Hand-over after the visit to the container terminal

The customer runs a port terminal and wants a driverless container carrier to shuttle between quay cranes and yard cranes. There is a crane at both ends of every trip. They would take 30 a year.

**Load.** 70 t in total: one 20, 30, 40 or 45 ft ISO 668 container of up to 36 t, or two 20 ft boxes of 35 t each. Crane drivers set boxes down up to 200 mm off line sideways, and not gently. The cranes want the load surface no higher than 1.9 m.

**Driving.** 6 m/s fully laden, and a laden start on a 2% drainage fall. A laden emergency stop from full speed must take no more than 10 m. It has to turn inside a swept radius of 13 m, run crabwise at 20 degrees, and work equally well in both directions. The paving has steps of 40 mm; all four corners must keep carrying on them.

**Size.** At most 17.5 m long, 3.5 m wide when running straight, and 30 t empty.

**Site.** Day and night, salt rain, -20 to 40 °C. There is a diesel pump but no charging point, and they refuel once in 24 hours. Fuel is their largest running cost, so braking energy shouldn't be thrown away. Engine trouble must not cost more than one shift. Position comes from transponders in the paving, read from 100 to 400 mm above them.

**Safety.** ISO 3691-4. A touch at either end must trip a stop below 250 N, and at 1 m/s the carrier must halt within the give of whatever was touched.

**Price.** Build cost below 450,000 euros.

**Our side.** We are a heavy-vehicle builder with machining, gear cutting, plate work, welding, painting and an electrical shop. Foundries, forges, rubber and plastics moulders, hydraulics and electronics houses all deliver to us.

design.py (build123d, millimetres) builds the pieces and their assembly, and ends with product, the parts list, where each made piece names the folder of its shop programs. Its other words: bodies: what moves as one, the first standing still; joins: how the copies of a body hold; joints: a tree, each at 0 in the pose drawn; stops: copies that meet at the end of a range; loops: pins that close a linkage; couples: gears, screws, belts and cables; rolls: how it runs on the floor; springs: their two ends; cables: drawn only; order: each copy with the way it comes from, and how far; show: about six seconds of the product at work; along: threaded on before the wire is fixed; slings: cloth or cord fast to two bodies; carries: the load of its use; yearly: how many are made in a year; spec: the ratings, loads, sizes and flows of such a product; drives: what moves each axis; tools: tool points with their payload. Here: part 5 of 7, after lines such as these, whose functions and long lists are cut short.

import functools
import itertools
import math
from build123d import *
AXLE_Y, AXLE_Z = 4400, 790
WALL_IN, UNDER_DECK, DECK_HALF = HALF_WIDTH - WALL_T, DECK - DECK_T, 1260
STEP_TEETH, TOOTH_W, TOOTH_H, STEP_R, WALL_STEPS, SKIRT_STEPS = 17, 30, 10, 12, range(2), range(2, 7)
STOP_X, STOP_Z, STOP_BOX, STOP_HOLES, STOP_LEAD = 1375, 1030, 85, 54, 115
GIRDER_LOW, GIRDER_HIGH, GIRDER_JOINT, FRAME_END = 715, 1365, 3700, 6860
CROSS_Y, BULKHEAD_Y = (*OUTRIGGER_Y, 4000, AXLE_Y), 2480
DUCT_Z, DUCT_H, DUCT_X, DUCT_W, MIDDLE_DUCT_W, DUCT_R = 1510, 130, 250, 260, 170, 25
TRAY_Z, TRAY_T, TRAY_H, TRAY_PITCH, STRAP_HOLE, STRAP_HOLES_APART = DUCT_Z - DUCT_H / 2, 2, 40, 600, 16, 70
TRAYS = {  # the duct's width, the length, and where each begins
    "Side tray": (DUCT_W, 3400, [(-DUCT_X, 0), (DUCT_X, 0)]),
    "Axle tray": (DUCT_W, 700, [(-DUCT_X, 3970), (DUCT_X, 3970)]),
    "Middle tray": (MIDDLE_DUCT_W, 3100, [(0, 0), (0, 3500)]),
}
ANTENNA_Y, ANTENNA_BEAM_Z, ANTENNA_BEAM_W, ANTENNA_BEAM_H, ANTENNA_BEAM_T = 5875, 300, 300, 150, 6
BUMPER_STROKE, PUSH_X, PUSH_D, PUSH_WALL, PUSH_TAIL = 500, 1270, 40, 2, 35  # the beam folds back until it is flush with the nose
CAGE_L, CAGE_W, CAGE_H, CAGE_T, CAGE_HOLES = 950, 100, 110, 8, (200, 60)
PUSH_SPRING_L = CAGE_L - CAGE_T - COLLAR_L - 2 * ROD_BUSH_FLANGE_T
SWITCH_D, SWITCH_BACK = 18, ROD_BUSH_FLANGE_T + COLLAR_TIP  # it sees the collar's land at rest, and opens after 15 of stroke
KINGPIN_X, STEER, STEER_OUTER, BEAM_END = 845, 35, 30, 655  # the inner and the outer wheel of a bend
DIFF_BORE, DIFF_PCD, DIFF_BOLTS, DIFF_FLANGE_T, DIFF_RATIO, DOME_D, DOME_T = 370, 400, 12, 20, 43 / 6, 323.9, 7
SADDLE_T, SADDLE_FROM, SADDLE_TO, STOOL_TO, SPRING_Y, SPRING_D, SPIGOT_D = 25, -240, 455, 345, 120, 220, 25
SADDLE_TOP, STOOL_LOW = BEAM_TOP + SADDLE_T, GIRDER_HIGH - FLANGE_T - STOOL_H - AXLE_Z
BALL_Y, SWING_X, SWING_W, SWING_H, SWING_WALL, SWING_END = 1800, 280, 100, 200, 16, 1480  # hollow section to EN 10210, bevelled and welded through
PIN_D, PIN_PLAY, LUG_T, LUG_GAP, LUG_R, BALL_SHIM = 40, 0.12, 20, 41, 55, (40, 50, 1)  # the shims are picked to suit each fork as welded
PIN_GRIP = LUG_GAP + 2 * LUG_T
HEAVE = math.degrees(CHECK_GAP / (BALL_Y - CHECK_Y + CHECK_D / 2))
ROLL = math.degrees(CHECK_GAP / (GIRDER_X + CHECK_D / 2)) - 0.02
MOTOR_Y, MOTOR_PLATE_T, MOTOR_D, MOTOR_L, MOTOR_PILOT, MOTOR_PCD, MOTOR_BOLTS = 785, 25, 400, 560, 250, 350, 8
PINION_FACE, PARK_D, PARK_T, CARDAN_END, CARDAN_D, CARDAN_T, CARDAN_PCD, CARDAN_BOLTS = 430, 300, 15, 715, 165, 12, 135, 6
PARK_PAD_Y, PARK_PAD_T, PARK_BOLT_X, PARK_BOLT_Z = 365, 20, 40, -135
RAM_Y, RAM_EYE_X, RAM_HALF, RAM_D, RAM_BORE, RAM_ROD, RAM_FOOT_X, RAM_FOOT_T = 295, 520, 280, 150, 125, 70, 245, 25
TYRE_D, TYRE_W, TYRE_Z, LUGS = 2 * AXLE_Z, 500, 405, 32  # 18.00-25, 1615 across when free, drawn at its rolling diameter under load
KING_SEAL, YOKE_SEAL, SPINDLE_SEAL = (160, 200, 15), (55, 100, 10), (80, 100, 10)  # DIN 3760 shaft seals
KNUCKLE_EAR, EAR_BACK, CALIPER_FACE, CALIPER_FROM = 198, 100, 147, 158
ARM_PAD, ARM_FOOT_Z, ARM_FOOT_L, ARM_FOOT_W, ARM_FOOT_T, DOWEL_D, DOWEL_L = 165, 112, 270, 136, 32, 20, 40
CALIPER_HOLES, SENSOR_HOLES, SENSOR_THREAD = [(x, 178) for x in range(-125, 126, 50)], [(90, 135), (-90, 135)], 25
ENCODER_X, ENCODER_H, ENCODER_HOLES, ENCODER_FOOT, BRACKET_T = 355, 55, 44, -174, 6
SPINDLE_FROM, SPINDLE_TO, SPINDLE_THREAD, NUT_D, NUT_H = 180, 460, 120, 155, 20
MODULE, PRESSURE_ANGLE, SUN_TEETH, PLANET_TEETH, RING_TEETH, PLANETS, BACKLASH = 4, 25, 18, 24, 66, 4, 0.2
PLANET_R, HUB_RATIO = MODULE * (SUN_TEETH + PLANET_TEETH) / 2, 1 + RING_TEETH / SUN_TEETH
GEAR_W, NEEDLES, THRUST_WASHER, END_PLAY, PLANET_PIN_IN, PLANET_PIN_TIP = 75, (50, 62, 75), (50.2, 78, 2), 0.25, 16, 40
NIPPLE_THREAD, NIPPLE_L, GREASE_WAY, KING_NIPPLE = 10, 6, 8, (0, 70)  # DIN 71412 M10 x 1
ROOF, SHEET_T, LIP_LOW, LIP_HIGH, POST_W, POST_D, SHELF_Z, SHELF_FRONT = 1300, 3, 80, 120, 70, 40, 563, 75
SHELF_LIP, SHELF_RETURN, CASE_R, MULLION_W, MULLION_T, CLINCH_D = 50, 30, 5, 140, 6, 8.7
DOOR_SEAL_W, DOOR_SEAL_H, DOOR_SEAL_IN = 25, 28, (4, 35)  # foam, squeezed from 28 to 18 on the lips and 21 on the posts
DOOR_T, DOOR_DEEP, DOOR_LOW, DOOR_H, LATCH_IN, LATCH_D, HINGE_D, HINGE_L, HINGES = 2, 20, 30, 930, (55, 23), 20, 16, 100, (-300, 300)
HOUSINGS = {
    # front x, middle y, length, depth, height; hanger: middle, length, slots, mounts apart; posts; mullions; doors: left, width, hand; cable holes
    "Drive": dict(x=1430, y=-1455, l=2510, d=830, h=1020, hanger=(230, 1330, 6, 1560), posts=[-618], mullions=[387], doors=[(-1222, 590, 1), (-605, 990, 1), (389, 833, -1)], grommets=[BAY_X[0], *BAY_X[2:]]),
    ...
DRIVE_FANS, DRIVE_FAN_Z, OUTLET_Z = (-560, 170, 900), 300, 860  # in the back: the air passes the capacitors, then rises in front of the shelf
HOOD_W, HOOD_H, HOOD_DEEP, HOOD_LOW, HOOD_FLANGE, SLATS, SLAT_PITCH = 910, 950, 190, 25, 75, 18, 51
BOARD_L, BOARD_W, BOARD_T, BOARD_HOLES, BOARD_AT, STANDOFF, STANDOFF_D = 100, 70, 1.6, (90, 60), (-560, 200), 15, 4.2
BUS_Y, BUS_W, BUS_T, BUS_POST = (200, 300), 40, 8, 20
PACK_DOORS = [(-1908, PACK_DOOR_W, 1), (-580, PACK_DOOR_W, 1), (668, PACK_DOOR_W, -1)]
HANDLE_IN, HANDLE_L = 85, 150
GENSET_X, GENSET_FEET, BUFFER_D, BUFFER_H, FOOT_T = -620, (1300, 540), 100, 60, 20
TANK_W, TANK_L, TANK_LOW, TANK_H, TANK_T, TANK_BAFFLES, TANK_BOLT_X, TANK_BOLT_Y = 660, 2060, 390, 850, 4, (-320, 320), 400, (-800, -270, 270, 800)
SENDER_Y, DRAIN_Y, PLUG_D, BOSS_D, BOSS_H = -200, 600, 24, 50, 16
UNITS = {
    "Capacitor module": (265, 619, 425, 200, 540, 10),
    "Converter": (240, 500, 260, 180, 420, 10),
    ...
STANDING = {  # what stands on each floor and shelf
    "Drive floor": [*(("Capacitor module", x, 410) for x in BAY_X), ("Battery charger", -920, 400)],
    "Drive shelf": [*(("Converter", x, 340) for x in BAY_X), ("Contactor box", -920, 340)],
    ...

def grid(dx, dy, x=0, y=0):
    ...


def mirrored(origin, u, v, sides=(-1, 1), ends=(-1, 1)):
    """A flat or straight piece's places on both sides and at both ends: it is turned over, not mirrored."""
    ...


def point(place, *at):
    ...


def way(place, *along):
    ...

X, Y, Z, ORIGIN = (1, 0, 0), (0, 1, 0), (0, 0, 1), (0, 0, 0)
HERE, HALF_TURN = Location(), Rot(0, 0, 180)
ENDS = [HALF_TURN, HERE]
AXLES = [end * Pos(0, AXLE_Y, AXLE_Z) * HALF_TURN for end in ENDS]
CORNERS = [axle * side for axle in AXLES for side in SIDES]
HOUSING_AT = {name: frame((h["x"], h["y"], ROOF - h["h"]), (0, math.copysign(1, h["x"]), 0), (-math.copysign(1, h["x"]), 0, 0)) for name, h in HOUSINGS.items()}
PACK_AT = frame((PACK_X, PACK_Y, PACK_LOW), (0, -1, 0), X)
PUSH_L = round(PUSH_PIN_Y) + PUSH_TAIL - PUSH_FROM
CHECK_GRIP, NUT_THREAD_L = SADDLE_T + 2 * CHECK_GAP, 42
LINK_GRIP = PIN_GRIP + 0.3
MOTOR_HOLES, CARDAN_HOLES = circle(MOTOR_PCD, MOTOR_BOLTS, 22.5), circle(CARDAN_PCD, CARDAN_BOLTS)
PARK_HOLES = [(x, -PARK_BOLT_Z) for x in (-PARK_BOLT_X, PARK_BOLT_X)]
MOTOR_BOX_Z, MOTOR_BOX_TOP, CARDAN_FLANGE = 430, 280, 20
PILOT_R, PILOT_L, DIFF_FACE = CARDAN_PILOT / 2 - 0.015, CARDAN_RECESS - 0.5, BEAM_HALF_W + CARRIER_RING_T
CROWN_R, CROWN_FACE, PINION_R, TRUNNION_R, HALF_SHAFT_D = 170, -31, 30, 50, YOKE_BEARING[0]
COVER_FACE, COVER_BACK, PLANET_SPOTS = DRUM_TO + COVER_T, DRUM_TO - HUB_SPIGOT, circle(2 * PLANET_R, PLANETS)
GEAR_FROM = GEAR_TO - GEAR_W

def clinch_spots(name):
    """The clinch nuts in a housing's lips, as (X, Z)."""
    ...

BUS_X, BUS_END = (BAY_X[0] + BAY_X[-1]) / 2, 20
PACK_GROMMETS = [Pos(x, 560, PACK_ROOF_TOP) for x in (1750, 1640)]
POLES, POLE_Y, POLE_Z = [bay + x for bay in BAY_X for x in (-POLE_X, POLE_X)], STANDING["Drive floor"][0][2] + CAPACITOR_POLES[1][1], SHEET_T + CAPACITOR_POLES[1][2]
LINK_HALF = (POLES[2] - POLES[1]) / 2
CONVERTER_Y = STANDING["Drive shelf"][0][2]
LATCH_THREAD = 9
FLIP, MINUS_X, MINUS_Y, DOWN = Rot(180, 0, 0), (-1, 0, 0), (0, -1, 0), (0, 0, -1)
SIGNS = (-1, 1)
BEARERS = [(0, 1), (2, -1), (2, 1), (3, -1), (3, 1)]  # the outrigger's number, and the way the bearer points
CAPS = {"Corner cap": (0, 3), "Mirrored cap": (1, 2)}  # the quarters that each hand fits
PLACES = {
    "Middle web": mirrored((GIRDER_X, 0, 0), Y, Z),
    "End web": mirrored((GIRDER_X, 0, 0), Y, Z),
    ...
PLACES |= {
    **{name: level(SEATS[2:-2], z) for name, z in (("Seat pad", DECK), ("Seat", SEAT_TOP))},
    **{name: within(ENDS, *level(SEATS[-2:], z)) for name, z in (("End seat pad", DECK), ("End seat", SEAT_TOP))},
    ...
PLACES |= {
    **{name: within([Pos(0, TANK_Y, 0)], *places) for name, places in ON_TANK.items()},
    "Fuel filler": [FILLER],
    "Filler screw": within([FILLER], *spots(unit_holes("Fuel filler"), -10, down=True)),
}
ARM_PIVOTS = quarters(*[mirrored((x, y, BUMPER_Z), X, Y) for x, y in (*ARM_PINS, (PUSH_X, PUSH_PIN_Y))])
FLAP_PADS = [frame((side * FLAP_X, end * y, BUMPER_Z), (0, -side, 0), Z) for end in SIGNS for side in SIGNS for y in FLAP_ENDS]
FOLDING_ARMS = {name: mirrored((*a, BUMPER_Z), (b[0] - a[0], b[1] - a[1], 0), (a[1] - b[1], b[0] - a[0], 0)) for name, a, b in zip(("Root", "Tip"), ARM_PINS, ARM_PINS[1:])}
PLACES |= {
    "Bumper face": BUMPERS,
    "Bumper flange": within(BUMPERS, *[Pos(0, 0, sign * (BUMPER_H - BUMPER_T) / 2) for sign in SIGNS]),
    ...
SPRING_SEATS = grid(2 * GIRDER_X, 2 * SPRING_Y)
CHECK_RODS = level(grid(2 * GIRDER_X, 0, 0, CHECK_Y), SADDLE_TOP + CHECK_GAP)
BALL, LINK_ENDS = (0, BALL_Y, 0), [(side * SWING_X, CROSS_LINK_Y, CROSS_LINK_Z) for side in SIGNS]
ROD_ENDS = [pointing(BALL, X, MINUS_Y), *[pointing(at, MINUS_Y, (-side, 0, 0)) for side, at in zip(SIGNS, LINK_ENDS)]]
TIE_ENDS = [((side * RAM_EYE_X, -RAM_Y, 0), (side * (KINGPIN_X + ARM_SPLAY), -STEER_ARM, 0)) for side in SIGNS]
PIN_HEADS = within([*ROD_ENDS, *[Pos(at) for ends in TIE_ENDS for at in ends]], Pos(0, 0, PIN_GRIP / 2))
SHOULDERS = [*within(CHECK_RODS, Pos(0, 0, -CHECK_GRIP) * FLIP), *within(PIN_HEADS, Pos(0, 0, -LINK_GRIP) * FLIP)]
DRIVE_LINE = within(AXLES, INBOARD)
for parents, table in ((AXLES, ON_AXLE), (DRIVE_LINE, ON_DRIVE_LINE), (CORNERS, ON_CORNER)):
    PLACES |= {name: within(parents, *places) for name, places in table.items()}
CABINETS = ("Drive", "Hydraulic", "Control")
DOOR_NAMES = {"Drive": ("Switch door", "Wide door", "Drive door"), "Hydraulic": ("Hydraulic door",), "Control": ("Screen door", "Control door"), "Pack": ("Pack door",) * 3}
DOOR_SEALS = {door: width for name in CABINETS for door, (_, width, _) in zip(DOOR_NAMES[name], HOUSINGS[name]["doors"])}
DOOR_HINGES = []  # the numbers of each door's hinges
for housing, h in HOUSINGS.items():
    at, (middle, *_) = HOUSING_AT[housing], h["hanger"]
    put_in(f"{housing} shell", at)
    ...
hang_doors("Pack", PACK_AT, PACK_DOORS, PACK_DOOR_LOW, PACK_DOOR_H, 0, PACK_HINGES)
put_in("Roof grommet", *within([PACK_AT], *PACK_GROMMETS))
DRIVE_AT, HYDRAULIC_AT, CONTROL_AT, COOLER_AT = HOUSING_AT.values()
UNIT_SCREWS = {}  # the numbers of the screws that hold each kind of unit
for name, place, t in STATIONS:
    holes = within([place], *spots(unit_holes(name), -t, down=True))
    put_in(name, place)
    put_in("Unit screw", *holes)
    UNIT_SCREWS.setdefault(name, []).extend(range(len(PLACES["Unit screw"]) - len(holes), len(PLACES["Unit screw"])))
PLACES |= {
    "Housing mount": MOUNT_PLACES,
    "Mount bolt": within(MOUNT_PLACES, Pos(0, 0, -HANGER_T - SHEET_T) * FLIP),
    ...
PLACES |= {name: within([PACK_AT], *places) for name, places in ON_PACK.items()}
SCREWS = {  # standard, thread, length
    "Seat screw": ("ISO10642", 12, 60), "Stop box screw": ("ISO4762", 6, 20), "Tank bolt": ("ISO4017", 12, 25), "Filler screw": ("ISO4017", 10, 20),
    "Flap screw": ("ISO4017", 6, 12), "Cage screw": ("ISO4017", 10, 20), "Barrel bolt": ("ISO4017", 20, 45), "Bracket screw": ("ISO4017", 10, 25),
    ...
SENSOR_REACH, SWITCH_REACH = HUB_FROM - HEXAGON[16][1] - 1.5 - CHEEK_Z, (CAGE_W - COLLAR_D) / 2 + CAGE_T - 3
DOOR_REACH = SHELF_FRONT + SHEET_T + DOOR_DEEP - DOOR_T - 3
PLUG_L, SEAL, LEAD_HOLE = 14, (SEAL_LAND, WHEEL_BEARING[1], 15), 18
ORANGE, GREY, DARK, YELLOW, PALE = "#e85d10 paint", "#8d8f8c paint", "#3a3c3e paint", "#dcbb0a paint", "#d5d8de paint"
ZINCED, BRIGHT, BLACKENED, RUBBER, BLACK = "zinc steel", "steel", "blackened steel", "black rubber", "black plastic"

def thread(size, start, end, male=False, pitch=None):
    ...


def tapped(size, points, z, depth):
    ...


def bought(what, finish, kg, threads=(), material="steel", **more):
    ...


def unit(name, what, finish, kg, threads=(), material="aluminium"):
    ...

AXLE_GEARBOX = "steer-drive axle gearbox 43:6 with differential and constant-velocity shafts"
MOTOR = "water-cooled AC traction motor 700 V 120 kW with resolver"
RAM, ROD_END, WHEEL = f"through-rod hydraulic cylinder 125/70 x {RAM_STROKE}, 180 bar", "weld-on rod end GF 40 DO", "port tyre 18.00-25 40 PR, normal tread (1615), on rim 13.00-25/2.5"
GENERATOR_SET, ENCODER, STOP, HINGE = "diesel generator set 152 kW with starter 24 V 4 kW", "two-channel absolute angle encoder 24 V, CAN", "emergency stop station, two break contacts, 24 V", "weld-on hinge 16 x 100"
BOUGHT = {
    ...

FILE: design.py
    **{f"{door} seal": bought(f"self-adhesive EPDM foam seal {DOOR_SEAL_W} x {DOOR_SEAL_H}, frame for a door of {width}", RUBBER, 2e-4 * (width + DOOR_H), material="foam") for door, width in DOOR_SEALS.items()},
    "Marker lamp": bought("LED side marker 24 V 1 W", "#f09a10 plastic", 0.08, material="PC"),
    "Stop box": bought(STOP, "yellow plastic", 0.3, tapped(6, grid(0, STOP_HOLES), 0, 14), "PC"),
    "Stop button": bought(STOP, "red plastic", 0.04, material="PC"),
    "Fuel sender": bought("fuel pick-up and return head with vent, sealing ring and level sender 24 V", ZINCED, 1.5, [thread(PLUG_D, ORIGIN, (0, 0, -15), True, 1.5)]),
    "Fuel filler": bought("fuel filler DN 60 with cap", DARK, 4),
    **{name: bought(f"inductive safety switch M18 x 1 x {reach:g}, two channels, 24 V", "chrome", 0.06, [thread(SWITCH_D, ORIGIN, (0, 0, -reach), True, 1)], "brass")
       for name, reach in (("Bumper switch", SWITCH_REACH), ("Door switch", DOOR_REACH))},
    "Wheel sensor": bought("wheel pulse sensor M18 x 1.5 with angled outlet, 24 V", "chrome", 0.15, [thread(SWITCH_D, ORIGIN, (0, 0, -SENSOR_REACH), True, 1.5)], "brass"),
    "Beam dome": bought("weld cap EN 10253 DN 300", DARK, 7),
    "Rubber spring": bought(f"layered rubber spring {SPRING_D} x {STOOL_LOW - SADDLE_TOP}, 16 kN/mm, 350 kN", RUBBER, 24, material="rubber NR"),
    "Rod end": bought(ROD_END, DARK, 2.1),
    "Rod end ball": bought(ROD_END, BRIGHT, 0.2),
    "Steering barrel": bought(RAM, DARK, 58),
    "Steering rod": bought(RAM, "chrome", 34),
    "Steering encoder": bought(ENCODER, "aluminium", 0.5, tapped(6, grid(0, ENCODER_HOLES), 0, -14), "aluminium"),
    "Encoder magnet": bought("screw magnet M10 for the angle encoder", BRIGHT, 0.1, [thread(10, ORIGIN, (0, 0, -12), True)]),
    "Final drive": bought(AXLE_GEARBOX, DARK, 95),
    "Pinion": bought(AXLE_GEARBOX, BRIGHT, 14, tapped(12, CARDAN_HOLES, PINION_FACE, -CARDAN_FLANGE)),
    "Crown wheel": bought(AXLE_GEARBOX, BRIGHT, 48),
    "Half shaft": bought(AXLE_GEARBOX, BRIGHT, 21),
    "Joint bell": bought(AXLE_GEARBOX, BRIGHT, 11),
    "Cardan shaft": bought("short cardan shaft with sliding spline, flanges 165", DARK, 12),
    "Parking caliper": bought("spring-applied parking brake caliper 1200 N m, released at 120 bar", DARK, 16, tapped(12, PARK_HOLES, PARK_PAD_Y + PARK_PAD_T, 25)),
    "Brake caliper": bought("six-piston hydraulic brake caliper 36 kN m at 150 bar", DARK, 52, tapped(20, CALIPER_HOLES, CALIPER_FACE, 40)),
    "Motor stator": bought(MOTOR, "#4b6a88 paint", 270, tapped(16, MOTOR_HOLES, 0, 30)),
    "Motor rotor": bought(MOTOR, BRIGHT, 130, tapped(12, CARDAN_HOLES, CARDAN_END - MOTOR_Y, CARDAN_FLANGE)),
    "Arm bush": bought("bronze bush 40 x 44 x 40 with grease pockets", "bronze", 0.09, material="bronze"),
    "Arm dowel": bought(f"dowel pin ISO 8734 {DOWEL_D} x {DOWEL_L}", BRIGHT, 0.1),
    "Thrust washer": bought("bronze thrust washer 50 x 78 x 2", "bronze", 0.05, material="bronze"),
    **{name: bought("grease nipple DIN 71412 M10 x 1", ZINCED, 0.007, [thread(NIPPLE_THREAD, ORIGIN, (0, 0, -NIPPLE_L), True, 1)]) for name in ("King nipple", "Pin nipple")},
    "Yoke race": bought("sealed self-aligning ball bearing 2211-2RS", BRIGHT, 0.3),
    "Yoke bearing": bought("sealed self-aligning ball bearing 2211-2RS", BRIGHT, 0.5),
    "Spindle bearing": bought("sealed needle bearing RNA 4914-2RS", BRIGHT, 0.5),
    "King cup": bought("taper roller bearing 33124", BRIGHT, 2.4),
    "King cone": bought("taper roller bearing 33124", BRIGHT, 5.3),
    "Wheel cup": bought("taper roller bearing 32034 X", BRIGHT, 3.3),
    "Wheel cone": bought("taper roller bearing 32034 X", BRIGHT, 7.2),
    "Needle bearing": bought("full-complement needle bearing 50 x 62 x 75: two rows of 29 rollers ISO 3096 6 x 34.8 and a spacer ring", BRIGHT, 0.49),  # greased into the planet on a sleeve, which the pin pushes out; drawn as one band
    **{name: bought(f"shaft seal DIN 3760 {bore} x {d} x {wide} NBR", RUBBER, 1.6e-6 * (d * d - bore * bore) * wide, material="rubber NBR")
       for name, (bore, d, wide) in (("Hub seal", SEAL), ("King seal", KING_SEAL), ("Yoke seal", YOKE_SEAL), ("Spindle seal", SPINDLE_SEAL))},
    "Spindle nut": bought("slotted nut M120 x 2 with locking screw", BRIGHT, 1.1, [thread(SPINDLE_THREAD, ORIGIN, (0, 0, NUT_H), pitch=2)]),
    **{name: bought(f"{use} plug DIN 910 M24 x 1.5 with sealing ring", finish, 0.15, [thread(PLUG_D, ORIGIN, (0, 0, -PLUG_L), True, 1.5)])
       for name, use, finish in (("Oil plug", "hub oil", YELLOW), ("Axle plug", "axle oil", ZINCED), ("Tank plug", "fuel drain", ZINCED))},
    "Rim": bought(WHEEL, YELLOW, 135),
    "Rim ring": bought(WHEEL, YELLOW, 25),
    "Tyre": bought(WHEEL, RUBBER, 390, material="rubber"),
    "Housing mount": bought("captive rubber mount M16, 3 kN", GREY, 2.8, tapped(16, [(0, 0)], 0, 32)),
    "Engine mount": bought("rubber buffer 100 x 60, M16", RUBBER, 1.1, [*tapped(16, [(0, 0)], 0, 24), *tapped(16, [(0, 0)], BUFFER_H, -24)], "rubber NR"),
    "Engine": bought(GENERATOR_SET, "#4b6a88 paint", 620),
    "Generator": bought(GENERATOR_SET, DARK, 380),
    "Hinge pin": bought(HINGE, ORANGE, 0.09),
    "Hinge barrel": bought(HINGE, ORANGE, 0.06),
    "Door latch": bought("captive screw latch M6", BLACK, 0.06, [thread(6, ORIGIN, (0, 0, -LATCH_THREAD), True)]),
    "Door handle": bought("bow handle 150", "#d5d8de plastic", 0.08, tapped(6, grid(0, HANDLE_L - 30), 0, 14), "PA6"),
    "Screen": bought("touch panel 12 inch, 24 V 25 W", BLACK, 2.8, material="PC"),
    "Push button": bought("push button 22, 24 V", BLACK, 0.05, material="PA6"),
    "Filter fan": bought("filter fan 24 V 20 W, 230 m3/h", "#c9cbc8 plastic", 1.2, material="ABS"),
    **{name: bought("filter grille 250", "#c9cbc8 plastic", 0.4, material="ABS") for name in ("Inlet filter", "Outlet filter")},
    "Pole boot": bought("terminal boot 1000 V", "orange rubber", 0.01, material="silicone"),
    "Bus cap": bought("insulating cap for M10 bus bar screws, 1000 V", "orange rubber", 0.01, material="silicone"),
    "Service plug": bought("touch-proof service disconnect 1000 V with fuse 400 A", "orange plastic", 0.9, material="PA6"),
    **unit("Capacitor module", "ultracapacitor module 125 V 63 F", "aluminium", 61),
    **unit("Converter", "water-cooled converter module 700 V 300 A with fuses", "aluminium", 28, tapped(10, [(0, y - CONVERTER_Y) for y in BUS_Y], UNITS["Converter"][2], BUS_POST)),
    **unit("Contactor box", "DC contactor box 700 V 400 A with fuses, precharge, discharge resistor, insulation monitor and isolator", GREY, 32, material="steel"),
    **unit("Battery charger", "DC/DC converter 700 V to 24 V 150 A with fuses", "aluminium", 18),
    **unit("Pump unit", "water-cooled hydraulic power unit 400 V 30 kW, 180 bar, with tank, relief valve, filters and oil-to-water cooler", "#4b6a88 paint", 240, material="steel"),
    **unit("Valve block", "steering and brake valve block, 24 V 30 W solenoids with their drivers", BRIGHT, 55, material="steel"),
    **unit("Accumulator", "hydraulic accumulator 4 l, 210 bar", DARK, 13, material="steel"),
    **unit("Battery", "lead battery 12 V 220 Ah in its tray, with fuse", BLACK, 60, material="PP"),
    **unit("Fuse box", "fuse and distribution box 24 V 200 A with main switch and starter fuse", GREY, 5, material="PC"),
    **unit("Controller", "vehicle computer 24 V 40 W", "aluminium", 6),
    **unit("Safety controller", "safety controller 24 V 10 W, PL e to ISO 13849, with force-guided relay outputs 6 A", "yellow plastic", 1.4, material="PC"),
    **unit("Cooler core", "water cooler with header tank and fan 400 V 1.5 kW", DARK, 62),
    **unit("Coolant pump", "coolant pump 24 V 400 W with its driver", DARK, 14),
    **unit("Fan inverter", "fan inverter 700 V 2 kW, IP 66", GREY, 12),
    **unit("Brake resistor", "water-cooled brake resistor 700 V 60 kW with thermostat", GREY, 45, material="stainless steel"),
    **unit("Radiator", "engine radiator with fan shroud", DARK, 58),
    **unit("Silencer", "lagged silencer with particle filter", "stainless steel", 45, material="stainless steel"),
    **unit("Air filter", "engine air filter in a steel can", DARK, 12, material="steel"),
    **unit("Fire bottle", "fire suppression bottle 12 kg with 24 V valve", "red paint", 24, material="steel"),
    **unit("Pack socket", "quick-coupling panel for power, signals and fuel", GREY, 28, material="steel"),
    **unit("Antenna", "transponder antenna 24 V 20 W", GREY, 22, material="PBT"),
    **unit("Scanner", "laser obstacle scanner 30 m with two safety outputs, 24 V 25 W", DARK, 3.7),
    **unit("Node", "CAN input and output node 24 V 10 A, IP 67", "aluminium", 3),

    **unit("Radio", "WLAN modem with two-channel remote stop receiver, 24 V 15 W, IP 67", "aluminium", 1.5),
    **unit("Horn", "warning sounder 24 V 10 W, IP 67", BLACK, 0.8, material="ABS"),
}


def named(name, numbers=None):
    return [f"{name}-{k + 1}" for k in (range(len(PLACES[name])) if numbers is None else numbers)]


def part_of(name, k, of):
    """The numbers of the copies in the k-th of so many equal shares."""
    count = len(PLACES[name])
    return range(k * count // of, (k + 1) * count // of)


def share(k, of, *names):
    return [copy for name in names for copy in named(name, part_of(name, k, of))]


# ---------------------------------------------------------------- joins

def matched(how, name, *others):
    """Joins each copy to those of the other kinds that have the same share of the carrier."""
    joins = []
    for other in others:
        a, b = named(name), named(other)
        count = max(len(a), len(b))
        joins += [[a[k * len(a) // count], b[k * len(b) // count], how] for k in range(count)]
    return joins


def linked(how, name, other, pairs, shares=1):
    """Joins copies by their numbers within a share of the carrier, in each share."""
    return [[share(k, shares, name)[a], share(k, shares, other)[b], how] for k in range(shares) for a, b in pairs]


def every(count, other_count):
    return list(itertools.product(range(count), range(other_count)))


def seat_deck(q, k):
    """The number of the deck under the k-th seat from the middle, in a quarter."""
    return 2 + k * SIGNS[q // 2]


RIGGER_SEATS = {0: 0, 2: 1, 3: 2}  # the outriggers that stand under seats
BELLIES = ("Cooler belly", "Drive belly", "Pack belly", "Control belly")
LADDERS = (("Arch wall", WALL_STEPS, "Wall stile", "Wall guard"), ("Skirt", SKIRT_STEPS, "Skirt stile", "Skirt guard"))
FRAME_WELDS = [
    *matched("weld", "Middle web", "End web", "Middle flange", "Bulkhead", "Bay deck"),
    *matched("weld", "End web", "End flange", "Axle deck", "Corner plate", "End plate"),
    *matched("weld", "Bulkhead rib", "Bulkhead", "Middle web"),
    *(join for name, (_, length, starts) in TRAYS.items()
      for join in linked("weld", name, "Cross member", [(j, k) for j, (_, start) in enumerate(starts) for k, y in enumerate(sorted(CROSS_Y)) if start < y < start + length], 2)),
    *matched("weld", "End flange", "Middle flange", "End plate"),
    *(join for name in ("Middle web", "Middle flange", "Middle wall") for join in linked("weld", name, name, [(0, 2), (1, 3)])),
    *linked("weld", "Cross member", "Middle web", every(3, 2), 2),
    *linked("weld", "Cross member", "End web", [(3 + k, side) for k, side in every(3, 2)], 2),
    *linked("weld", "Outrigger", "Middle web", every(3, 1), 4),
    *linked("weld", "Outrigger", "Middle wall", every(3, 1), 4),
    *(join for name in ("End web", "Arch wall", "Corner plate") for join in linked("weld", "Outrigger", name, [(3, 0)], 4)),
    *linked("weld", "Outrigger", "Side guide", [(0, 0), (1, 0), (2, 0), (3, 1)], 4),
    *linked("weld", "Outrigger", "Seat deck", [(4 * q + k, seat_deck(q, seat)) for q in range(4) for k, seat in RIGGER_SEATS.items()]),
    *linked("weld", "Seat bearer", "Outrigger", [(j, k) for j, (k, _) in enumerate(BEARERS)], 4),
    *linked("weld", "Seat bearer", "Seat deck", [(len(BEARERS) * q + j, seat_deck(q, RIGGER_SEATS[k])) for q in range(4) for j, (k, _) in enumerate(BEARERS)]),
    *linked("weld", "Middle bearer", "Outrigger", [(q % 2, 4 * q) for q in range(4)]),
    *linked("weld", "Middle bearer", "Seat deck", [(0, 2), (1, 2)]),
    *linked("weld", "Outrigger", "Bay deck", [(1, 0), (5, 0)], 2),
    *([f"{belly}-1", copy, "weld"] for q, belly in enumerate(BELLIES) for copy in share(q, 4, "Middle web", "Middle wall") + share(q, 4, "Outrigger")[:3]),
    *linked("weld", "Middle web", "Seat deck", [(q, seat_deck(q, k)) for q in range(4) for k in (0, 1)]),
    *linked("weld", "End web", "Seat deck", [(q, seat_deck(q, 2)) for q in range(4)]),
    *linked("weld", "Seat deck", "Bay deck", [(1, 0), (2, 0), (2, 1), (3, 1)]),
    *linked("weld", "Seat deck", "Axle deck", [(0, 0), (1, 0), (3, 1), (4, 1)]),
    *linked("weld", "Seat deck", "Nose deck", [(0, 0), (4, 1)]),
    *matched("weld", "End plate", "Nose deck", "Tow plate", "Corner plate", "Skirt", "Arm bracket"),
    *matched("weld", "Tow pin", "Tow plate", "Nose deck"),
    *matched("weld", "Arch wall", "Middle wall", "Arch liner", "Corner plate", "End panel"),
    *linked("weld", "Top rail", "Middle wall", [(0, 0)], 4),
    *matched("weld", "Top rail", "Side guide", "Arch wall"),
    *(join for name in ("Top rail", "Side guide") for join in linked("weld", name, name, [(0, 1)], 4) + linked("weld", name, name, [(0, 4), (2, 6)])),
    *linked("weld", "Side guide", "Bay deck", [(0, 0), (2, 0)], 2),
    *linked("weld", "Side guide", "Axle deck", [(1, 0), (3, 0)], 2),
    *linked("weld", "Side guide", "Seat deck", [(2 * q + 1, seat_deck(q, 2)) for q in range(4)]),
    *(join for name, fits in CAPS.items() for join in linked("weld", name, "Top rail", [(k, 2 * q + 1) for k, q in enumerate(fits)])),
    *matched("weld", "Skirt", "Corner plate", "Skirt edge", "Antenna beam", "End panel"),
    *(join for plate, steps, *_ in LADDERS for join in linked("weld", plate, "Step frame", [(0, k) for k in steps], 4)),
    *(join for plate, _, stile, guard in LADDERS for name in (plate, guard) for join in linked("weld", name, stile, every(1, 2), 4)),
    *matched("weld", "End panel", "Nose deck", "Tow plate", "Ear cheek", "Ear lid"),
    *matched("weld", "Ear ramp", "Ear cheek", "Ear lid", "Nose deck"),
    *linked("weld", "Stool web", "End flange", enumerate((0, 1, 3, 2))),
    *linked("weld", "Stool rib", "End flange", enumerate((0, 0, 1, 1, 3, 3, 2, 2))),
    *linked("weld", "Frame lug", "End flange", every(2, 2), 2),
    *matched("weld", "Spring stool", "Stool web", "Stool rib", "Check rod"),
    *matched("weld", "Stool web", "Stool rib"),
    *matched("weld", "Ball lug", "Bulkhead"),
    ["Pack ledge-1", "Pack belly-1", "weld"], ["Pack ledge-2", "Cooler belly-1", "weld"],
]
AXLE_WELDS = [
    *(join for web in ("Drive web", "Steering web") for join in matched("weld", web, "Yoke") + linked("weld", web, "Beam flange", every(1, 2), 2)),
    *linked("weld", "Beam flange", "Yoke", every(2, 2), 2),
    *linked("weld", "Beam flange", "Saddle", [(1, 0), (1, 1)], 2),
    *matched("weld", "Beam dome", "Steering web"),
    *matched("weld", "Beam rib", "Drive web", "Steering web"),
    *matched("weld", "Swing arm", "Drive web", "Swing tube", "Motor plate"),
    *matched("weld", "Swing tube", "Swing nose", "Nose gusset"),
    *matched("weld", "Swing nose", "Nose gusset"),
    *(join for name in ("Swing arm", "Saddle") for join in linked("weld", "Axle lug", name, every(2, 1), 2)),
    *matched("weld", "Saddle gusset", "Saddle", "Drive web"),
    *matched("weld", "Carrier ring", "Drive web"),
    *matched("weld", "Tie plate", "Tie web"),
    *linked("weld", "Rod end", "Swing nose", [(0, 0)], 2),
    *linked("weld", "Rod end", "Cross link", [(1, 0), (2, 0)], 2),
]
HOUSING_WELDS = [*matched("weld", "Hood lid", "Hood cheek"), *linked("weld", "Hood lid", "Hood cheek", [(0, 1), (1, 0)]), *linked("weld", "Slat", "Hood cheek", every(SLATS, 2))]
HOUSING_ENDS = {"Drive": named("Cabinet end", (0, 1)), "Hydraulic": named("Cabinet end", (2, 3)), "Control": named("Fan end"), "Cooler": ["Cooler end-1", "Resistor end-1"]}
POSTS = {"Drive": range(3), "Hydraulic": (3, 4), "Control": (5, 6), "Cooler": ()}
DOORS = [*(f"{door}-1" for name in CABINETS for door in DOOR_NAMES[name]), *named("Pack door")]
DOOR_POSTS = [*named("Cabinet post", (0, 1, 2, 3, 5, 6)), "Pack post-1", "Pack mullion-1", "Pack post-3"]
for housing, ends in HOUSING_ENDS.items():
    sheets = [f"{housing} {part}-1" for part in ("shell", "roof", "shelf") if f"{housing} {part}" in PLACES]
    HOUSING_WELDS += [[a, b, "weld"] for a, b in [*itertools.product(sheets, ends), *itertools.product(sheets[1:], sheets[:1]), *itertools.product(sheets[:2], named("Cabinet post", POSTS[housing]))]]
    HOUSING_WELDS += matched("weld", f"{housing} hanger", f"{housing} roof")
HOUSING_WELDS += [[half, partner, "weld"] for k, (door, post) in enumerate(zip(DOORS, DOOR_POSTS)) for name, partner in (("Hinge pin", post), ("Hinge barrel", door)) for half in named(name, DOOR_HINGES[k])]
PACK_WELDS = [
    *(join for face, posts in (("Front", (0, 2)), ("Back", (1, 3))) for rail, tubes in (("sill", (1, 2, 3)), ("head", ()))
      for join in linked("weld", f"{face} {rail}", "Pack post", [(0, k) for k in posts]) + linked("weld", f"{face} {rail}", "Pack cross tube", [(0, k) for k in tubes])),
    *matched("weld", "Pack mullion", "Front sill", "Front head"),
    *linked("weld", "Pack cross tube", "Pack post", [(tube, post) for tubes, posts in (((0, 5), (0, 1)), ((4, 6), (2, 3))) for tube in tubes for post in posts]),
    *linked("weld", "Pack floor", "Pack cross tube", [(0, k) for k in (1, 2, 3)]),
    *matched("weld", "Pack floor", "Front sill", "Back sill", "Heat shield"),
    *matched("weld", "Pack post", "Pack end", "Pack runner"),
]
JOINS = [
    *FRAME_WELDS, *AXLE_WELDS, *HOUSING_WELDS, *PACK_WELDS,
    *matched("weld", "Tank body", "Tank end", "Tank baffle", "Tank lid"),
    *matched("weld", "Neck end", "Tank body", "Tank lid", "Filler neck"),
    *matched("weld", "Tank lid", "Tank end"),
    ["Tank bracket-1", "Tank lid-1", "weld"], ["Tank bracket-2", "Tank body-1", "weld"], ["Tank boss-1", "Tank lid-1", "weld"], ["Tank boss-2", "Tank body-1", "weld"],
    *matched("weld", "Bumper face", "Bumper flange"),
    *(join for name in FOLDING_ARMS for join in matched("weld", f"{name} arm", f"{name} plate")),
    *linked("weld", "Rope eye", "Bumper flange", [(0, 1), (2, 1)], 2),
    *linked("weld", "Rope eye", "End plate", [(1, 0), (3, 0)], 2),
    *linked("weld", "Flap pad", "End plate", [(0, 0), (2, 0)], 2),
    *linked("weld", "Flap pad", "Bumper face", [(1, 0), (3, 0)], 2),
    *linked("sew", "Side flap", "Side flap", [(0, 1), (1, 2)], 4),
    *matched("press", "Bump stop", "Push rod"),
    *matched("glue", "Sign board", "Middle wall"),
    *(join for door in DOOR_SEALS for join in matched("glue", f"{door} seal", door)),
    *linked("glue", "Rod bush", "End plate", [(0, 0), (2, 0)], 2),  # with retaining compound; the spring holds their flanges down
    *linked("glue", "Rod bush", "Spring cage", [(1, 0)], 4),
    *matched("snap", "Lamp grommet", "End panel"),
    *matched("snap", "Lead grommet", "End panel"),
    *matched("press", "Lamp", "Lamp grommet"),
    *matched("snap", "Marker lamp", "Skirt"),  # a nut on its stem holds it
    *matched("snap", "Wall grommet", "Resistor end"),
    *([copy, roof, "snap"] for copy, roof in zip(named("Roof grommet"), [*(f"{name} roof-1" for name, h in HOUSINGS.items() for _ in h["grommets"]), *["Pack roof-1"] * len(PACK_GROMMETS)])),
    *matched("snap", "Screen door", "Screen", "Push button"),  # their own clamps and ring nuts hold them on their gaskets
    ["Fan end-1", "Inlet filter-1", "snap"], ["Fan end-2", "Filter fan-1", "snap"],
    *(["Drive shell-1", copy, "snap"] for copy in named("Filter fan")[1:] + named("Outlet filter")),
    *matched("press", "Bus cap", "Bus screw"),
    *linked("press", "Pole boot", "Capacitor module", enumerate(k // 2 for k, x in enumerate(POLES) if abs(x - BUS_X) > LINK_HALF)),
    *linked("press", "Service plug", "Capacitor module", [(0, 2), (0, 3)]),
    *([nut, f"{name} {'roof' if z > LIP_LOW else 'shell'}-1", "press"] for nut, (name, z) in zip(named("Clinch nut"), [(name, z) for name in HOUSINGS for _, z in clinch_spots(name)])),  # the sheet flows into their undercut
    *matched("press", "Standoff", "Control shelf"),
    *matched("press", "Collar pin", "Collar"),
    *matched("press", "Yoke", "Yoke race", "Yoke seal", "Kingpin"),
    *matched("press", "Knuckle", "King cup", "King seal", "Arm dowel"),
    *matched("press", "Arm bush", "Steering arm"),
    *matched("press", "Spindle", "Spindle bearing", "Spindle seal"),
    *matched("press", "Hub", "Wheel cup", "Hub seal"),
    *matched("press", "Planet pin", "Planet carrier"),
    *matched("rests", "Container", "End seat"),
]


# ---------------------------------------------------------------- motion

BODIES, JOINTS, LOOPS, COUPLES, LIMITS, SPRINGS, SLINGS, DRIVES = {"frame": ["Middle web-1"]}, [], [], [], [], [], [], []
AXLE_RATED, AXLE_PEAK, WHEEL_SPEED = 15000, 28000, 435
STEER_RATED, STEER_PEAK, STEER_SPEED = 40000, 49000, 20


def joint(name, kind, on, copies, at, axis, **more):
    """A body and the joint that it hangs on, under one name."""
    BODIES[name] = copies
    JOINTS.append({"name": name, "type": kind, "on": on, "moves": name, "at": list(at), "axis": list(axis), **more})


def loop(a, b, at, axis=Z, **more):
    LOOPS.append({"between": [a, b], "at": list(at), "axis": list(axis), **more})


def couple(follows, drive, ratio, a, b, **more):
    COUPLES.append({"follows": follows, "drive": drive, "ratio": ratio, "between": [a, b], **more})


def pinned(e, *numbers):
    """An axle's link pins with their nipples, washers and nuts."""
    pins, washers = len(PIN_HEADS), len(SHOULDERS)
    return [*(copy for name in ("Link pin", "Pin nipple") for copy in named(name, [e * pins + k for k in numbers])),
            *(copy for name in ("Stop washer", "Pin nut") for copy in named(name, [(e + 1) * washers - pins + k for k in numbers]))]


for e, (end, axle) in enumerate(zip("AB", AXLES)):
    of_axle = functools.partial(share, e, 2)
    swing, link, ram, crown, motor, bumper = (f"{name} {end}" for name in ("axle", "cross link", "steering rod", "crown", "motor", "bumper"))
    eyes, balls = of_axle("Rod end"), of_axle("Rod end ball")
    joint(swing, "ball", "frame", [*of_axle(
        "Drive web", "Steering web", "Beam dome", "Beam flange", "Beam rib", "Carrier ring", "Carrier O-ring", "Axle plug", "Axle breather", "Saddle", "Saddle gusset", "Swing arm", "Swing tube", "Swing nose", "Nose gusset", "Motor plate", "Axle lug", "Yoke", "Yoke race",
        "Yoke seal", "Kingpin", "King cone", "Steering barrel", "Barrel bolt", "Final drive", "Final drive bolt", "Parking caliper", "Parking bolt", "Motor stator", "Motor bolt", "Encoder bracket", "Bracket screw", "Steering encoder", "Encoder screw"),
        eyes[0], balls[1], *of_axle("Ball shim")[2:4], *pinned(e, 1)], point(axle, *BALL), Y, range={"lean": [-HEAVE, HEAVE], "turn": [-ROLL, ROLL]})
    joint(link, "ball", "frame", [*of_axle("Cross link"), *eyes[1:]], point(axle, *LINK_ENDS[1]), X)
    loop(link, swing, point(axle, *LINK_ENDS[0]), Y, type="ball")
    SPRINGS += [{"copy": copy, "from": ["frame", list(point(axle, *at, STOOL_LOW))], "to": [swing, list(point(axle, *at, SADDLE_TOP))]} for copy, at in zip(of_axle("Rubber spring"), SPRING_SEATS)]
    joint(ram, "slide", swing, of_axle("Steering rod"), point(axle, 0, -RAM_Y, 0), X)
    joint(crown, "hinge", swing, of_axle("Crown wheel"), point(axle, *ORIGIN), X)
    joint(motor, "hinge", swing, of_axle("Pinion", "Parking disc", "Cardan shaft", "Pinion bolt", "Rotor bolt", "Motor rotor"), point(axle, *ORIGIN), Y)
    couple(motor, crown, DIFF_RATIO, *of_axle("Pinion", "Crown wheel"), unit=True)
    DRIVES.append({"joint": f"steer {end}1", "by": of_axle("Steering barrel", "Steering rod"), "rated": STEER_RATED, "peak": STEER_PEAK, "speed": STEER_SPEED})
    DRIVES.append({"joint": f"wheel {end}1", "by": of_axle("Motor stator", "Motor rotor"), "rated": AXLE_RATED, "peak": AXLE_PEAK, "speed": WHEEL_SPEED, "brake": True})
    for s, (eye, knuckle) in enumerate(TIE_ENDS):
        c = 2 * e + s
        of_corner, centre = functools.partial(share, c, 4), point(CORNERS[c], *ORIGIN)
        steer, tie, wheel, sun, shaft = (f"{name} {end}{s + 1}" for name in ("steer", "tie rod", "wheel", "sun", "half shaft"))
        joint(steer, "hinge", swing, of_axle("Encoder magnet") * (s == 0) + of_corner(
            "Knuckle", "Steering arm", "Arm bolt", "Arm dowel", "King cover", "King nipple", "King shim", "Kingpin bolt", "King cup", "King seal", "Arm bush", "Spindle", "Spindle bearing", "Spindle seal", "Spindle bolt", "Brake caliper", "Caliper bolt", "Wheel sensor",
            "Wheel cone", "Ring carrier", "Ring gear", "Ring screw", "Spindle nut"), centre, Z,
            **({} if s else {"range": [-STEER, STEER_OUTER], "after": {f"{swing}.lean": 0, f"{swing}.turn": 0}}))
        joint(tie, "hinge", steer, of_corner("Tie plate", "Tie web") + pinned(e, 3 + 2 * s, 4 + 2 * s), point(axle, *knuckle), Z)
        loop(tie, ram, point(axle, *eye))
        joint(wheel, "hinge", steer, of_corner("Hub", "Wheel cup", "Hub seal", "Brake disc", "Disc bolt", "Gear drum", "Drum O-ring", "Planet carrier", "Planet cage", "Post screw", "Planet pin", "Needle bearing", "Thrust washer", "Cover bolt", "Oil plug", "Rim", "Rim ring",
                                               "Tyre", "Wheel bolt"), point(CORNERS[c], 0, 0, TYRE_Z), X)
        joint(sun, "hinge", steer, of_corner("Sun shaft", "Joint bell"), centre, X)
        joint(shaft, "hinge", swing, of_corner("Half shaft", "Yoke bearing"), centre, X)
        train = [(wheel, of_corner("Planet")[0], sun, *of_corner("Sun shaft"), HUB_RATIO, "planet"), (sun, *of_corner("Joint bell"), shaft, *of_corner("Half shaft"), 1, "unit"),
                 (shaft, *of_corner("Half shaft"), crown, *of_axle("Crown wheel"), 1, "unit")]
        for outer, outer_copy, inner, inner_copy, ratio, kind in train:  # as on a straight run; in a bend the differential lets the two wheels differ
            if s:
                couple(outer, inner, 1 / ratio, outer_copy, inner_copy, **{kind: True})
            else:
                couple(inner, outer, ratio, inner_copy, outer_copy, **{kind: True})
        for p, at in enumerate(PLANET_SPOTS):
            planet = f"planet {end}{s + 1}{'abcd'[p]}"
            joint(planet, "hinge", wheel, share(PLANETS * c + p, 4 * PLANETS, "Planet"), point(CORNERS[c], *at, GEAR_FROM + GEAR_W / 2), X)
            couple(planet, wheel, -RING_TEETH / PLANET_TEETH, of_corner("Planet")[p], *of_corner("Ring gear"), planet=True)

    rods, pivots = [f"push rod {end}{s + 1}" for s in range(2)], [share(2 * e + s, 4, "Arm pin", "Arm washer", "Arm nut") for s in range(2)]
    pins = [[tuple(ARM_PIVOTS[k].position) for k in part_of("Arm pin", 2 * e + s, 4)] for s in range(2)]
    for s, rod in enumerate(rods):
        c, root, tip = 2 * e + s, f"root arm {end}{s + 1}", f"tip arm {end}{s + 1}"
        of_corner, seat = functools.partial(share, c, 4), PLACES["Push spring"][c]
        joint(rod, "slide", "frame", of_corner("Push rod", "Collar", "Collar pin", "Bump stop") + pivots[s][3::4] * (s == e), point(seat, *ORIGIN), way(ENDS[e], *MINUS_Y), range=[0, BUMPER_STROKE])
        LIMITS += [{"joint": rod, "at": 0, "between": [of_corner("Collar")[0], of_corner("Rod bush")[0]]}, {"joint": rod, "at": BUMPER_STROKE, "between": of_corner("Bump stop") + of_axle("End plate")}]
        SLINGS += [[band, "frame", bumper] for band in of_corner("Side flap")]
        SPRINGS.append({"copy": f"Push spring-{c + 1}", "from": ["frame", list(point(seat, *ORIGIN))], "to": [rod, list(point(seat, 0, 0, PUSH_SPRING_L))]})
        joint(root, "hinge", "frame", [*of_corner("Root arm", "Root plate"), *pivots[s][0::4], *pivots[s][1::4]], pins[s][0], Z)
        joint(tip, "hinge", root, of_corner("Tip arm", "Tip plate"), pins[s][1], Z)
        loop(tip, bumper, pins[s][2])
    clamps = [copy for k in (1, 3) for copy in share(4 * e + k, len(FLAP_PADS), "Flap pad", "Flap clamp", "Flap screw")]
    joint(bumper, "hinge", rods[1 - e], [*of_axle("Bumper face", "Bumper flange", "Side flap"), *clamps, *of_axle("Rope eye")[::2], *pivots[0][2::4], *pivots[1][2::4], *pivots[1 - e][3::4]], pins[1 - e][3], Z)
    loop(bumper, rods[e], pins[e][3], type="slot", along=list(X))


# ---------------------------------------------------------------- order of assembly; a move leads from a piece's place outward

def moved(copies, moves):
    if len(moves) > 1:
        return {"put": copies, "path": [list(move) for move in moves]}
    return {"put": copies, "from": list(Vector(moves[0]).normalized()), "travel": round(Vector(moves[0]).length)}


def put(names, *moves, axes=None, part=(0, 1), only=None, singly=False):
    """Steps for the copies of a piece, or of a unit's pieces. The moves are in each copy's own axes, or in those of its share of `axes`."""
    names, steps = [names] if isinstance(names, str) else names, {}
    places = PLACES[names[0]]
    numbers = list(part_of(names[0], *part))
    for k in numbers if only is None else [numbers[k] for k in only]:
        place = axes[k * len(axes) // len(places)] if axes else places[k]
        steps.setdefault((k * singly, *(way(place, *move) for move in moves)), []).extend(f"{name}-{k + 1}" for name in names)
    return [moved(copies, key[1:]) for key, copies in steps.items()]


def put_all(names, *moves, **how):
    return [step for name in names for step in put(name, *moves, **how)]


def drive(*names, room=2, **how):
    return [step for name in names for step in put(name, up(SCREWS[name][2] + room), **how)]


def group(name, steps, place, *moves):
    return [{"group": name, "steps": steps}, moved([f"@{name}"], [way(place, *move) for move in moves])]


def up(mm):
    return 0, 0, mm


def along(mm):
    return 0, mm, 0


def across(mm):
    return mm, 0, 0


PLUMB, QUARTERS = [HERE], mirrored(ORIGIN, X, Y)


def ladder_steps(q, plate, steps, stile, guard):
    part = {"part": (q, 4), "axes": QUARTERS}
    welded = [*put(plate, across(100), **part), *put("Step frame", across(-50), only=steps, **part), *put_all((stile, guard), across(-200), **part)]
    return group(f"{plate.lower()} {q + 1}", welded, QUARTERS[q], across(400))


def frame_steps():
    return [
        *put("Middle web", up(1000), axes=PLUMB, singly=True),
        *put_all(("End web", "Bulkhead", "Cross member", "Outrigger"), up(1000), axes=PLUMB),
        *put("Bulkhead rib", up(-200), axes=PLUMB),
        *put_all(TRAYS, across(FRAME_END), singly=True),
        *put_all(("Seat bearer", "Middle bearer"), up(300), axes=PLUMB),
        *put_all(("Middle flange", "End flange"), up(-700), axes=PLUMB, singly=True),
        *(step for belly, quarter in zip(BELLIES, QUARTERS) for step in put(belly, across(1200), axes=[quarter])),
        *put("Corner plate", across(1200), axes=QUARTERS),
        *put_all(("Seat deck", "Bay deck", "Axle deck"), up(400), axes=PLUMB),
        *put("End plate", along(500), axes=ENDS),
        *put_all(("Tow plate", "Tow pin", "Nose deck"), up(400), axes=PLUMB),
        *put("Ball lug", along(-200), axes=AXLES),
        *put_all(("Stool web", "Stool rib", "Spring stool", "Check rod", "Frame lug", "Pack ledge"), up(-500), axes=PLUMB),
        *put_all(("Arch liner", "Middle wall"), across(400), axes=QUARTERS, singly=True),
        *(step for ladder in LADDERS for q in range(4) for step in ladder_steps(q, *ladder)),
        *put_all(("Top rail", "Side guide", *CAPS), up(600), axes=PLUMB, singly=True),
        *put("Antenna beam", up(-400), axes=PLUMB),
        *put("Skirt edge", along(-500), axes=QUARTERS),
        *put("Rope eye", along(20), only=range(1, 8, 2)),
        *put("Flap pad", along(600), axes=ENDS, only=range(0, 8, 2)),
        *put_all(("Arm bracket", "End panel"), along(600), axes=ENDS),
        *put_all(("Ear ramp", "Ear cheek", "Ear lid"), up(600), axes=PLUMB),
    ]


def fitting_steps():
    tank = [*put_all(("Tank body", "Tank baffle", "Tank end", "Neck end", "Tank lid"), up(900), axes=PLUMB), *put("Tank bracket", across(150)),
            *put_all(("Filler neck", "Tank boss", "Tank plug"), up(50)), *put("Fuel sender", up(TANK_H + BOSS_H))]
    return [
        *put("Sign board", across(50), axes=QUARTERS),
        *put_all(("Seat pad", "End seat pad", "Seat sleeve", "Seat", "End seat", "Load sensor", ("Aerial base", "Aerial"), "Whip aerial"), up(600)), *drive("Seat screw"),
        *put_all(("Lamp grommet", "Lamp", "Lead grommet", "Marker lamp", ("Stop box", "Stop button")), up(80)), *drive("Stop box screw"),
        *(step for name in ("Antenna", "Radio", "Horn", "Node", "Scanner") for step in put(name, up(200)) + drive("Unit screw", only=UNIT_SCREWS[name], room=ANTENNA_BEAM_H, singly=name == "Antenna")),
        *group("tank", tank, HERE, up(-900)), *drive("Tank bolt"),
        *put("Fuel filler", up(-250)), *drive("Filler screw"),
    ]


def pin_steps(e, numbers, *further):
    first, part = len(CHECK_RODS), {"part": (e, 2)}
    onward = [way(PLACES["Link pin"][e * len(PIN_HEADS) + numbers[0]], *move) for move in (up(PIN_GRIP + LUG_T), *further)]
    shims = [up(-80), onward[0], up(80), *onward[1:]] if further else [up(-80)]  # from below; where the pin has a long way in, they take it too
    return [*put("Ball shim", *shims, axes=PLUMB, only=[2 * k + side for k in numbers if k < len(ROD_ENDS) for side in range(2)], **part),
            *put("Link pin", up(LINK_GRIP + NUT_THREAD_L + 15), *further, only=numbers, **part), *put("Pin nipple", up(PIN_GRIP), *further, only=numbers, **part),
            *put_all(("Stop washer", "Pin nut"), up(NUT_THREAD_L + 2), only=[first + k for k in numbers], **part)]


def corner_steps(c):
    corner, part = CORNERS[c], {"part": (c, 4)}
    axial = {**part, "axes": CORNERS}
    hub = [*put("Hub", up(100), **part), *put(("Wheel cup", "Wheel cone"), up(80), **part), *put_all(("Hub seal", "Brake disc"), up(-50), **part), *drive("Disc bolt", **part), *put("Drum O-ring", up(20), only=[0], **part)]
    ring = [*put_all(("Ring carrier", "Ring gear"), up(100), **part), *drive("Ring screw", **part)]
    planets = [step for p in range(PLANETS) for step in group(f"planet {PLANETS * c + p + 1}", put_all(("Planet", "Needle bearing"), up(85), only=[p], **part), corner, up(-100))]
    cover = [*put("Planet carrier", up(100), **part), *put("Drum O-ring", up(-20), only=[1], **part), *put("Planet pin", up(-40), **part), *put("Thrust washer", up(100), only=range(1, 2 * PLANETS, 2), **part), *planets,
             *put("Thrust washer", up(-30), only=range(0, 2 * PLANETS, 2), **part), *put("Planet cage", up(-100), **part), *drive("Post screw", room=20, **part), *put("Oil plug", up(20), **part)]
    spindle = [*put("Spindle", up(100), **part), *put_all(("Spindle seal", "Spindle bearing"), up(-60), **part)]
    knuckle = [*put_all(("Knuckle", "Arm dowel", "Steering arm", "Arm bush"), up(60), **part), *drive("Arm bolt", **part), *put("Wheel sensor", up(SENSOR_REACH + 2), **part)]
    return [
        *put_all(("Yoke seal", ("Yoke race", "Yoke bearing")), up(300), **part),
        *put(("Half shaft", "Joint bell"), up(1000), **part),
        *group(f"knuckle {c + 1}", knuckle, corner, up(320)),
        *put_all(("Kingpin", "King seal"), up(180), **part), *put(("King cup", "King cone"), up(-100), **part),
        *put_all(("King shim", "King cover", "King nipple"), up(30), **part), *drive("Kingpin bolt", **part),
        *group(f"spindle {c + 1}", spindle, corner, up(100)), *drive("Spindle bolt", **part),
        *group(f"hub {c + 1}", hub, corner, up(260)),
        *group(f"ring {c + 1}", ring, corner, up(120)),
        *put("Spindle nut", up(120), **part),
        *put_all(("Sun shaft", "Gear drum"), up(420), **part),
        *group(f"planet carrier {c + 1}", cover, corner, up(100)), *drive("Cover bolt", **part),
        *put("Brake caliper", along(150), **axial), *drive("Caliper bolt", **part),
    ]


def axle_steps(e):
    axle, part = AXLES[e], {"part": (e, 2)}
    level = {**part, "axes": AXLES}
    link = [*put("Cross link", up(100), **level), *put(("Rod end", "Rod end ball"), across(-50), only=(1, 2), **part)]
    gearbox = [*put(("Final drive", "Pinion", "Crown wheel"), up(100), **part), *put("Carrier O-ring", up(-320), **part)]
    ties = [step for s in range(2) for step in group(f"tie rod {2 * e + s + 1}", [*put("Tie web", up(50), part=(2 * e + s, 4)), *put("Tie plate", along(100), part=(2 * e + s, 4))], axle, along(-200))]
    module = [
        *put("Beam flange", up(-100), only=[0], **level),
        *put_all(("Drive web", "Steering web"), up(300), **level),
        *put("Beam rib", up(400), **level), *put("Beam flange", up(200), only=[1], **level),
        *put_all(("Yoke", "Beam dome", "Carrier ring", "Axle plug", "Axle breather"), up(100), **part),
        *put_all(("Swing arm", "Saddle gusset"), along(100), **level),
        *put_all(("Swing tube", "Swing nose", "Motor plate", "Saddle", "Axle lug"), up(500), **level), *put("Nose gusset", along(250), **level),
        *put(("Rod end", "Rod end ball"), along(50), only=[0], **level),
        *group(f"final drive {e + 1}", gearbox, DRIVE_LINE[e], up(DIFF_FACE + CROWN_R + 1), along(700)), *drive("Final drive bolt", singly=True, **part),
        *put_all(("Parking disc", "Cardan shaft"), along(20), up(-400), **level), *drive("Pinion bolt", singly=True, **part),
        *put(("Motor stator", "Motor rotor"), along(80), up(-600), **level), *drive("Motor bolt", "Rotor bolt", singly=True, **part),
        *put("Parking caliper", up(-150), **level), *drive("Parking bolt", **part),
        *corner_steps(2 * e), *corner_steps(2 * e + 1),
        *put("Encoder magnet", up(20), **part),
        *put_all(("Steering encoder", "Encoder bracket"), up(100), **level), *drive("Bracket screw", "Encoder screw", **part),
        *put(("Steering barrel", "Steering rod"), along(-200), **level), *drive("Barrel bolt", **part),
        *ties, *pin_steps(e, (3, 4, 5, 6)),
        *group(f"cross link {e + 1}", link, axle, up(200)), *pin_steps(e, [1]),
        *put("Rubber spring", up(50), **part),
    ]
    return [*group(f"axle module {e + 1}", module, axle, up(-1100)), *pin_steps(e, [0]), *pin_steps(e, [2], along(-110), across(SWING_X), up(900)),
            *put_all(("Stop washer", "Pin nut"), up(NUT_THREAD_L + 2), only=range(len(CHECK_RODS)), **part)]

def door_steps(k, at):
    door, (name, number) = DOORS[k], DOORS[k].split("-")
    barrels = named("Hinge barrel", DOOR_HINGES[k])
    leaf = [moved([door], [Z]), moved(barrels, [way(at, *along(-50))])]
    if name in DOOR_SEALS:
        leaf += put(f"{name} seal", up(-40))
    else:
        part = int(number) - 1, len(PACK_DOORS)
        leaf += [*put("Door handle", up(20), part=part), *drive("Handle screw", part=part)]
    built, hung = group(f"door {k + 1}", leaf, at, up(40), along(-100))
    hung["turn"] = {"at": list(point(PLACES["Hinge pin"][DOOR_HINGES[k][0]], *ORIGIN)), "axis": list(way(PLACES[name][int(number) - 1], *MINUS_Y)), "angle": 30}  # hung ajar, then shut
    return [moved(named("Hinge pin", DOOR_HINGES[k]), [way(at, *along(-50))]), built, hung, *put("Door latch", up(50), part=(k, len(DOORS)))]


def housing_steps():
    steps = [*put("Housing mount", up(-120)), *drive("Mount screw")]
    grommets, nuts = iter(named("Roof grommet")), iter(named("Clinch nut"))
    for k, (housing, at) in enumerate(HOUSING_AT.items()):
        clinched = [(next(nuts), z > LIP_LOW) for _, z in clinch_spots(housing)]
        shell, roof = ([*put(f"{housing} {part}", up(100)), moved([nut for nut, upper in clinched if upper == (part == "roof")], [way(at, *along(20))])] for part in ("shell", "roof"))
        case = [*shell, *(put(f"{housing} shelf", along(-900)) if housing in CABINETS else []),
                *(moved([copy], [way(at, *across(side * 100))]) for side, copy in zip(SIGNS, HOUSING_ENDS[housing])),
                *put("Cabinet post", up(1100), only=POSTS[housing]), *group(f"{housing.lower()} roof", roof, at, up(200)), *put(f"{housing} hanger", up(200)),
                moved([next(grommets) for _ in HOUSINGS[housing]["grommets"]], [up(50)])]
        if housing == "Drive":
            case += [*put("Filter fan", up(120), only=range(1, 1 + len(DRIVE_FANS))), *put("Outlet filter", up(40)), *put("Door switch", along(DOOR_REACH + SHELF_RETURN), up(-SHELF_LIP), along(-400), axes=[at])]
        steps += [*group(f"{housing.lower()} housing", case, at, up(-10), along(-1000)), *drive("Mount bolt", room=LIP_HIGH, part=(k, len(HOUSINGS)))]
    steps += put_all(("Wall grommet", "Inlet filter"), up(40))
    for name in ("Valve block", "Accumulator", "Converter", "Contactor box", "Controller", "Safety controller"):
        steps += [*put(name, up(2), along(-800)), *drive("Unit screw", room=50, only=UNIT_SCREWS[name])]
    steps += [*put("Standoff", up(-SHELF_LIP - 2 * STANDOFF), along(-400), axes=[CONTROL_AT]), *put("Stop board", up(20), along(-400)), *drive("Board screw")]
    steps += [*put("Bus bar", up(5), along(-400), only=(1, 0), singly=True), *drive("Bus screw"), *put("Bus cap", up(20))]
    for name in ("Fan inverter", "Brake resistor"):
        steps += [*put(name, up(100)), *drive("Unit screw", only=UNIT_SCREWS[name])]
    for name in ("Capacitor module", "Battery charger", "Pump unit", "Battery", "Fuse box", "Coolant pump", "Cooler core"):
        steps += [*put(name, up(LIP_LOW), along(-900)), *drive("Unit screw", only=UNIT_SCREWS[name])]
    steps += put_all(("Pole boot", "Service plug"), up(100))
    for k, place in enumerate(PLACES["Door mullion"]):  # it leans over to pass between the lips
        steps += [{**moved([f"Door mullion-{k + 1}"], [way(place, *up(100))]), "turn": {"at": list(point(place, *ORIGIN)), "axis": list(way(place, *Z)), "angle": 42}}]
    steps += drive("Mullion screw")
    hood = [*put("Hood cheek", up(100), axes=PLUMB, only=[0]), *put("Slat", across(100)), *put("Hood cheek", across(100), only=[1]), *put("Hood lid", along(-250))]
    return [*steps, *group("hood", hood, COOLER_AT, along(-100)), *drive("Hood screw"),
            *(step for k in range(len(DOORS) - len(PACK_DOORS)) for step in door_steps(k, DRIVE_AT)), *put_all(("Screen", "Push button"), up(120)), *put("Filter fan", up(120), only=[0])]


def pack_steps():
    pack = [
        *put("Front sill", up(100)), *put("Pack cross tube", up(200), axes=PLUMB, only=(1, 2, 3)), *put_all(("Back sill", "Pack post", "Pack floor", "Heat shield", "Pack mullion"), up(1200)),
        *put("Pack cross tube", up(1200), axes=PLUMB, only=(0, 4)), *put("Pack end", up(1200), axes=PLUMB), *put("Pack cross tube", up(200), axes=PLUMB, only=(5, 6)),
        *put_all(("Front head", "Back head", "Pack runner", "Engine mount"), up(1200)), *drive("Engine mount bolt"),
        *put(("Engine", "Generator"), up(1200)), *(step for k, side in enumerate(SIGNS) for step in put("Engine bolt", up(45), along(side * 300), only=(k, k + 2))),
        *(step for name, *_ in STANDING["Pack floor"] for step in put(name, up(1200)) + drive("Unit screw", only=UNIT_SCREWS[name])),
        *put("Pack back", up(-50)), *put("Pack roof", up(100)), *drive("Pack screw"), *put("Roof grommet", up(50), only=range(-len(PACK_GROMMETS), 0)),
        *(step for k in range(len(DOORS) - len(PACK_DOORS), len(DOORS)) for step in door_steps(k, PACK_AT)),
    ]
    return [*group("power pack", pack, PACK_AT, along(-1100)), *drive("Runner bolt")]


def pivot_steps(e, numbers, *further):
    return [*put("Arm pin", up(300), *further, part=(e, 2), only=numbers), *put_all(("Arm washer", "Arm nut"), up(40), part=(e, 2), only=numbers)]


def clamp_steps(k):
    part = {"part": (k, len(FLAP_PADS))}
    return [*put("Flap clamp", up(30), **part), *drive("Flap screw", **part)]


def flap_steps(c):
    return [*group(f"side flap {c + 1}", put("Side flap", up(20), part=(c, 4), singly=True), QUARTERS[c], along(-100)), *clamp_steps(2 * c + 1)]


def bumper_steps(e):
    part, corners = {"part": (e, 2)}, (2 * e, 2 * e + 1)
    first, second = {"only": (0, 2), **part}, {"only": (1, 3), **part}  # of the two collars or bushes on each rod, the two eyes of each rope, or the two pads of each flap
    clear = FRAME_END - ANTENNA_Y + ANTENNA_BEAM_W / 2 + 15  # from the end plate to beyond the antenna beam
    cages = [moved([f"Spring cage-{c + 1}"], [way(QUARTERS[c], *along(-100)), up(100), way(QUARTERS[c], *across(-70)), way(QUARTERS[c], *along(100 - clear)), up(-500)]) for c in corners]
    arms = [step for name in ("Tip", "Root") for c in corners
            for step in group(f"{name.lower()} arm {c + 1}", put_all((f"{name} arm", f"{name} plate"), up(20), part=(c, 4)), FOLDING_ARMS[name][c], across(-200))]
    beam = [*put("Bumper face", up(100), **part), *put("Flap pad", along(-200), axes=ENDS, **second), *put("Bumper flange", along(-200), axes=ENDS, **part), *put("Rope eye", along(20), **first),
            *(step for c in corners for step in flap_steps(c)), *put("Push rod", up(-200), **part), *pivot_steps(e, (3, 7)),
            *put("Collar", up(-PUSH_L), **second), *put("Collar pin", up(80), **second), *put("Bump stop", up(-PUSH_L), **part), *arms, *pivot_steps(e, (1, 2, 5, 6))]
    return [
        *put("Rod bush", up(20), **first), *group(f"bumper {e + 1}", beam, ENDS[e], along(PUSH_L)),
        *put("Collar", up(-clear), **first), *put("Collar pin", up(80), **first), *put("Push spring", up(-CAGE_L), **part), *put("Rod bush", up(CAGE_L - clear - 50), **second),
        *cages, *drive("Cage screw", **part), *put("Bumper switch", up(40), **part),
        *pivot_steps(e, (0, 4), way(ENDS[e], *along(150))), *(step for c in corners for step in clamp_steps(2 * c)),
    ]


def wheel_steps(c):
    return [*put(("Rim", "Rim ring", "Tyre"), up(500), part=(c, 4)), *drive("Wheel bolt", part=(c, 4))]


ORDER = [*frame_steps(), *fitting_steps(), *axle_steps(0), *axle_steps(1), *housing_steps(), *pack_steps(), *bumper_steps(0), *bumper_steps(1),
         *(step for c in range(4) for step in wheel_steps(c)), *put("Container", up(600))]


# ---------------------------------------------------------------- cables and hoses

CABLES = []
POWER, LEAD, EARTH, HOSE, PIPE = "orange rubber", "black rubber", "#7fa32a rubber", "#2b2b2b rubber", "stainless steel"
RISER_Z, LANE_Z, GROMMET_RING, DROP_Z, CEILING_Z = DUCT_Z + 30, TRAY_Z + 20, 24, 480, UNDER_DECK - AXLE_Z - 10


def on(place, *corners, body="frame"):
    return [(body, Vector(point(place, *corner))) for corner in corners]
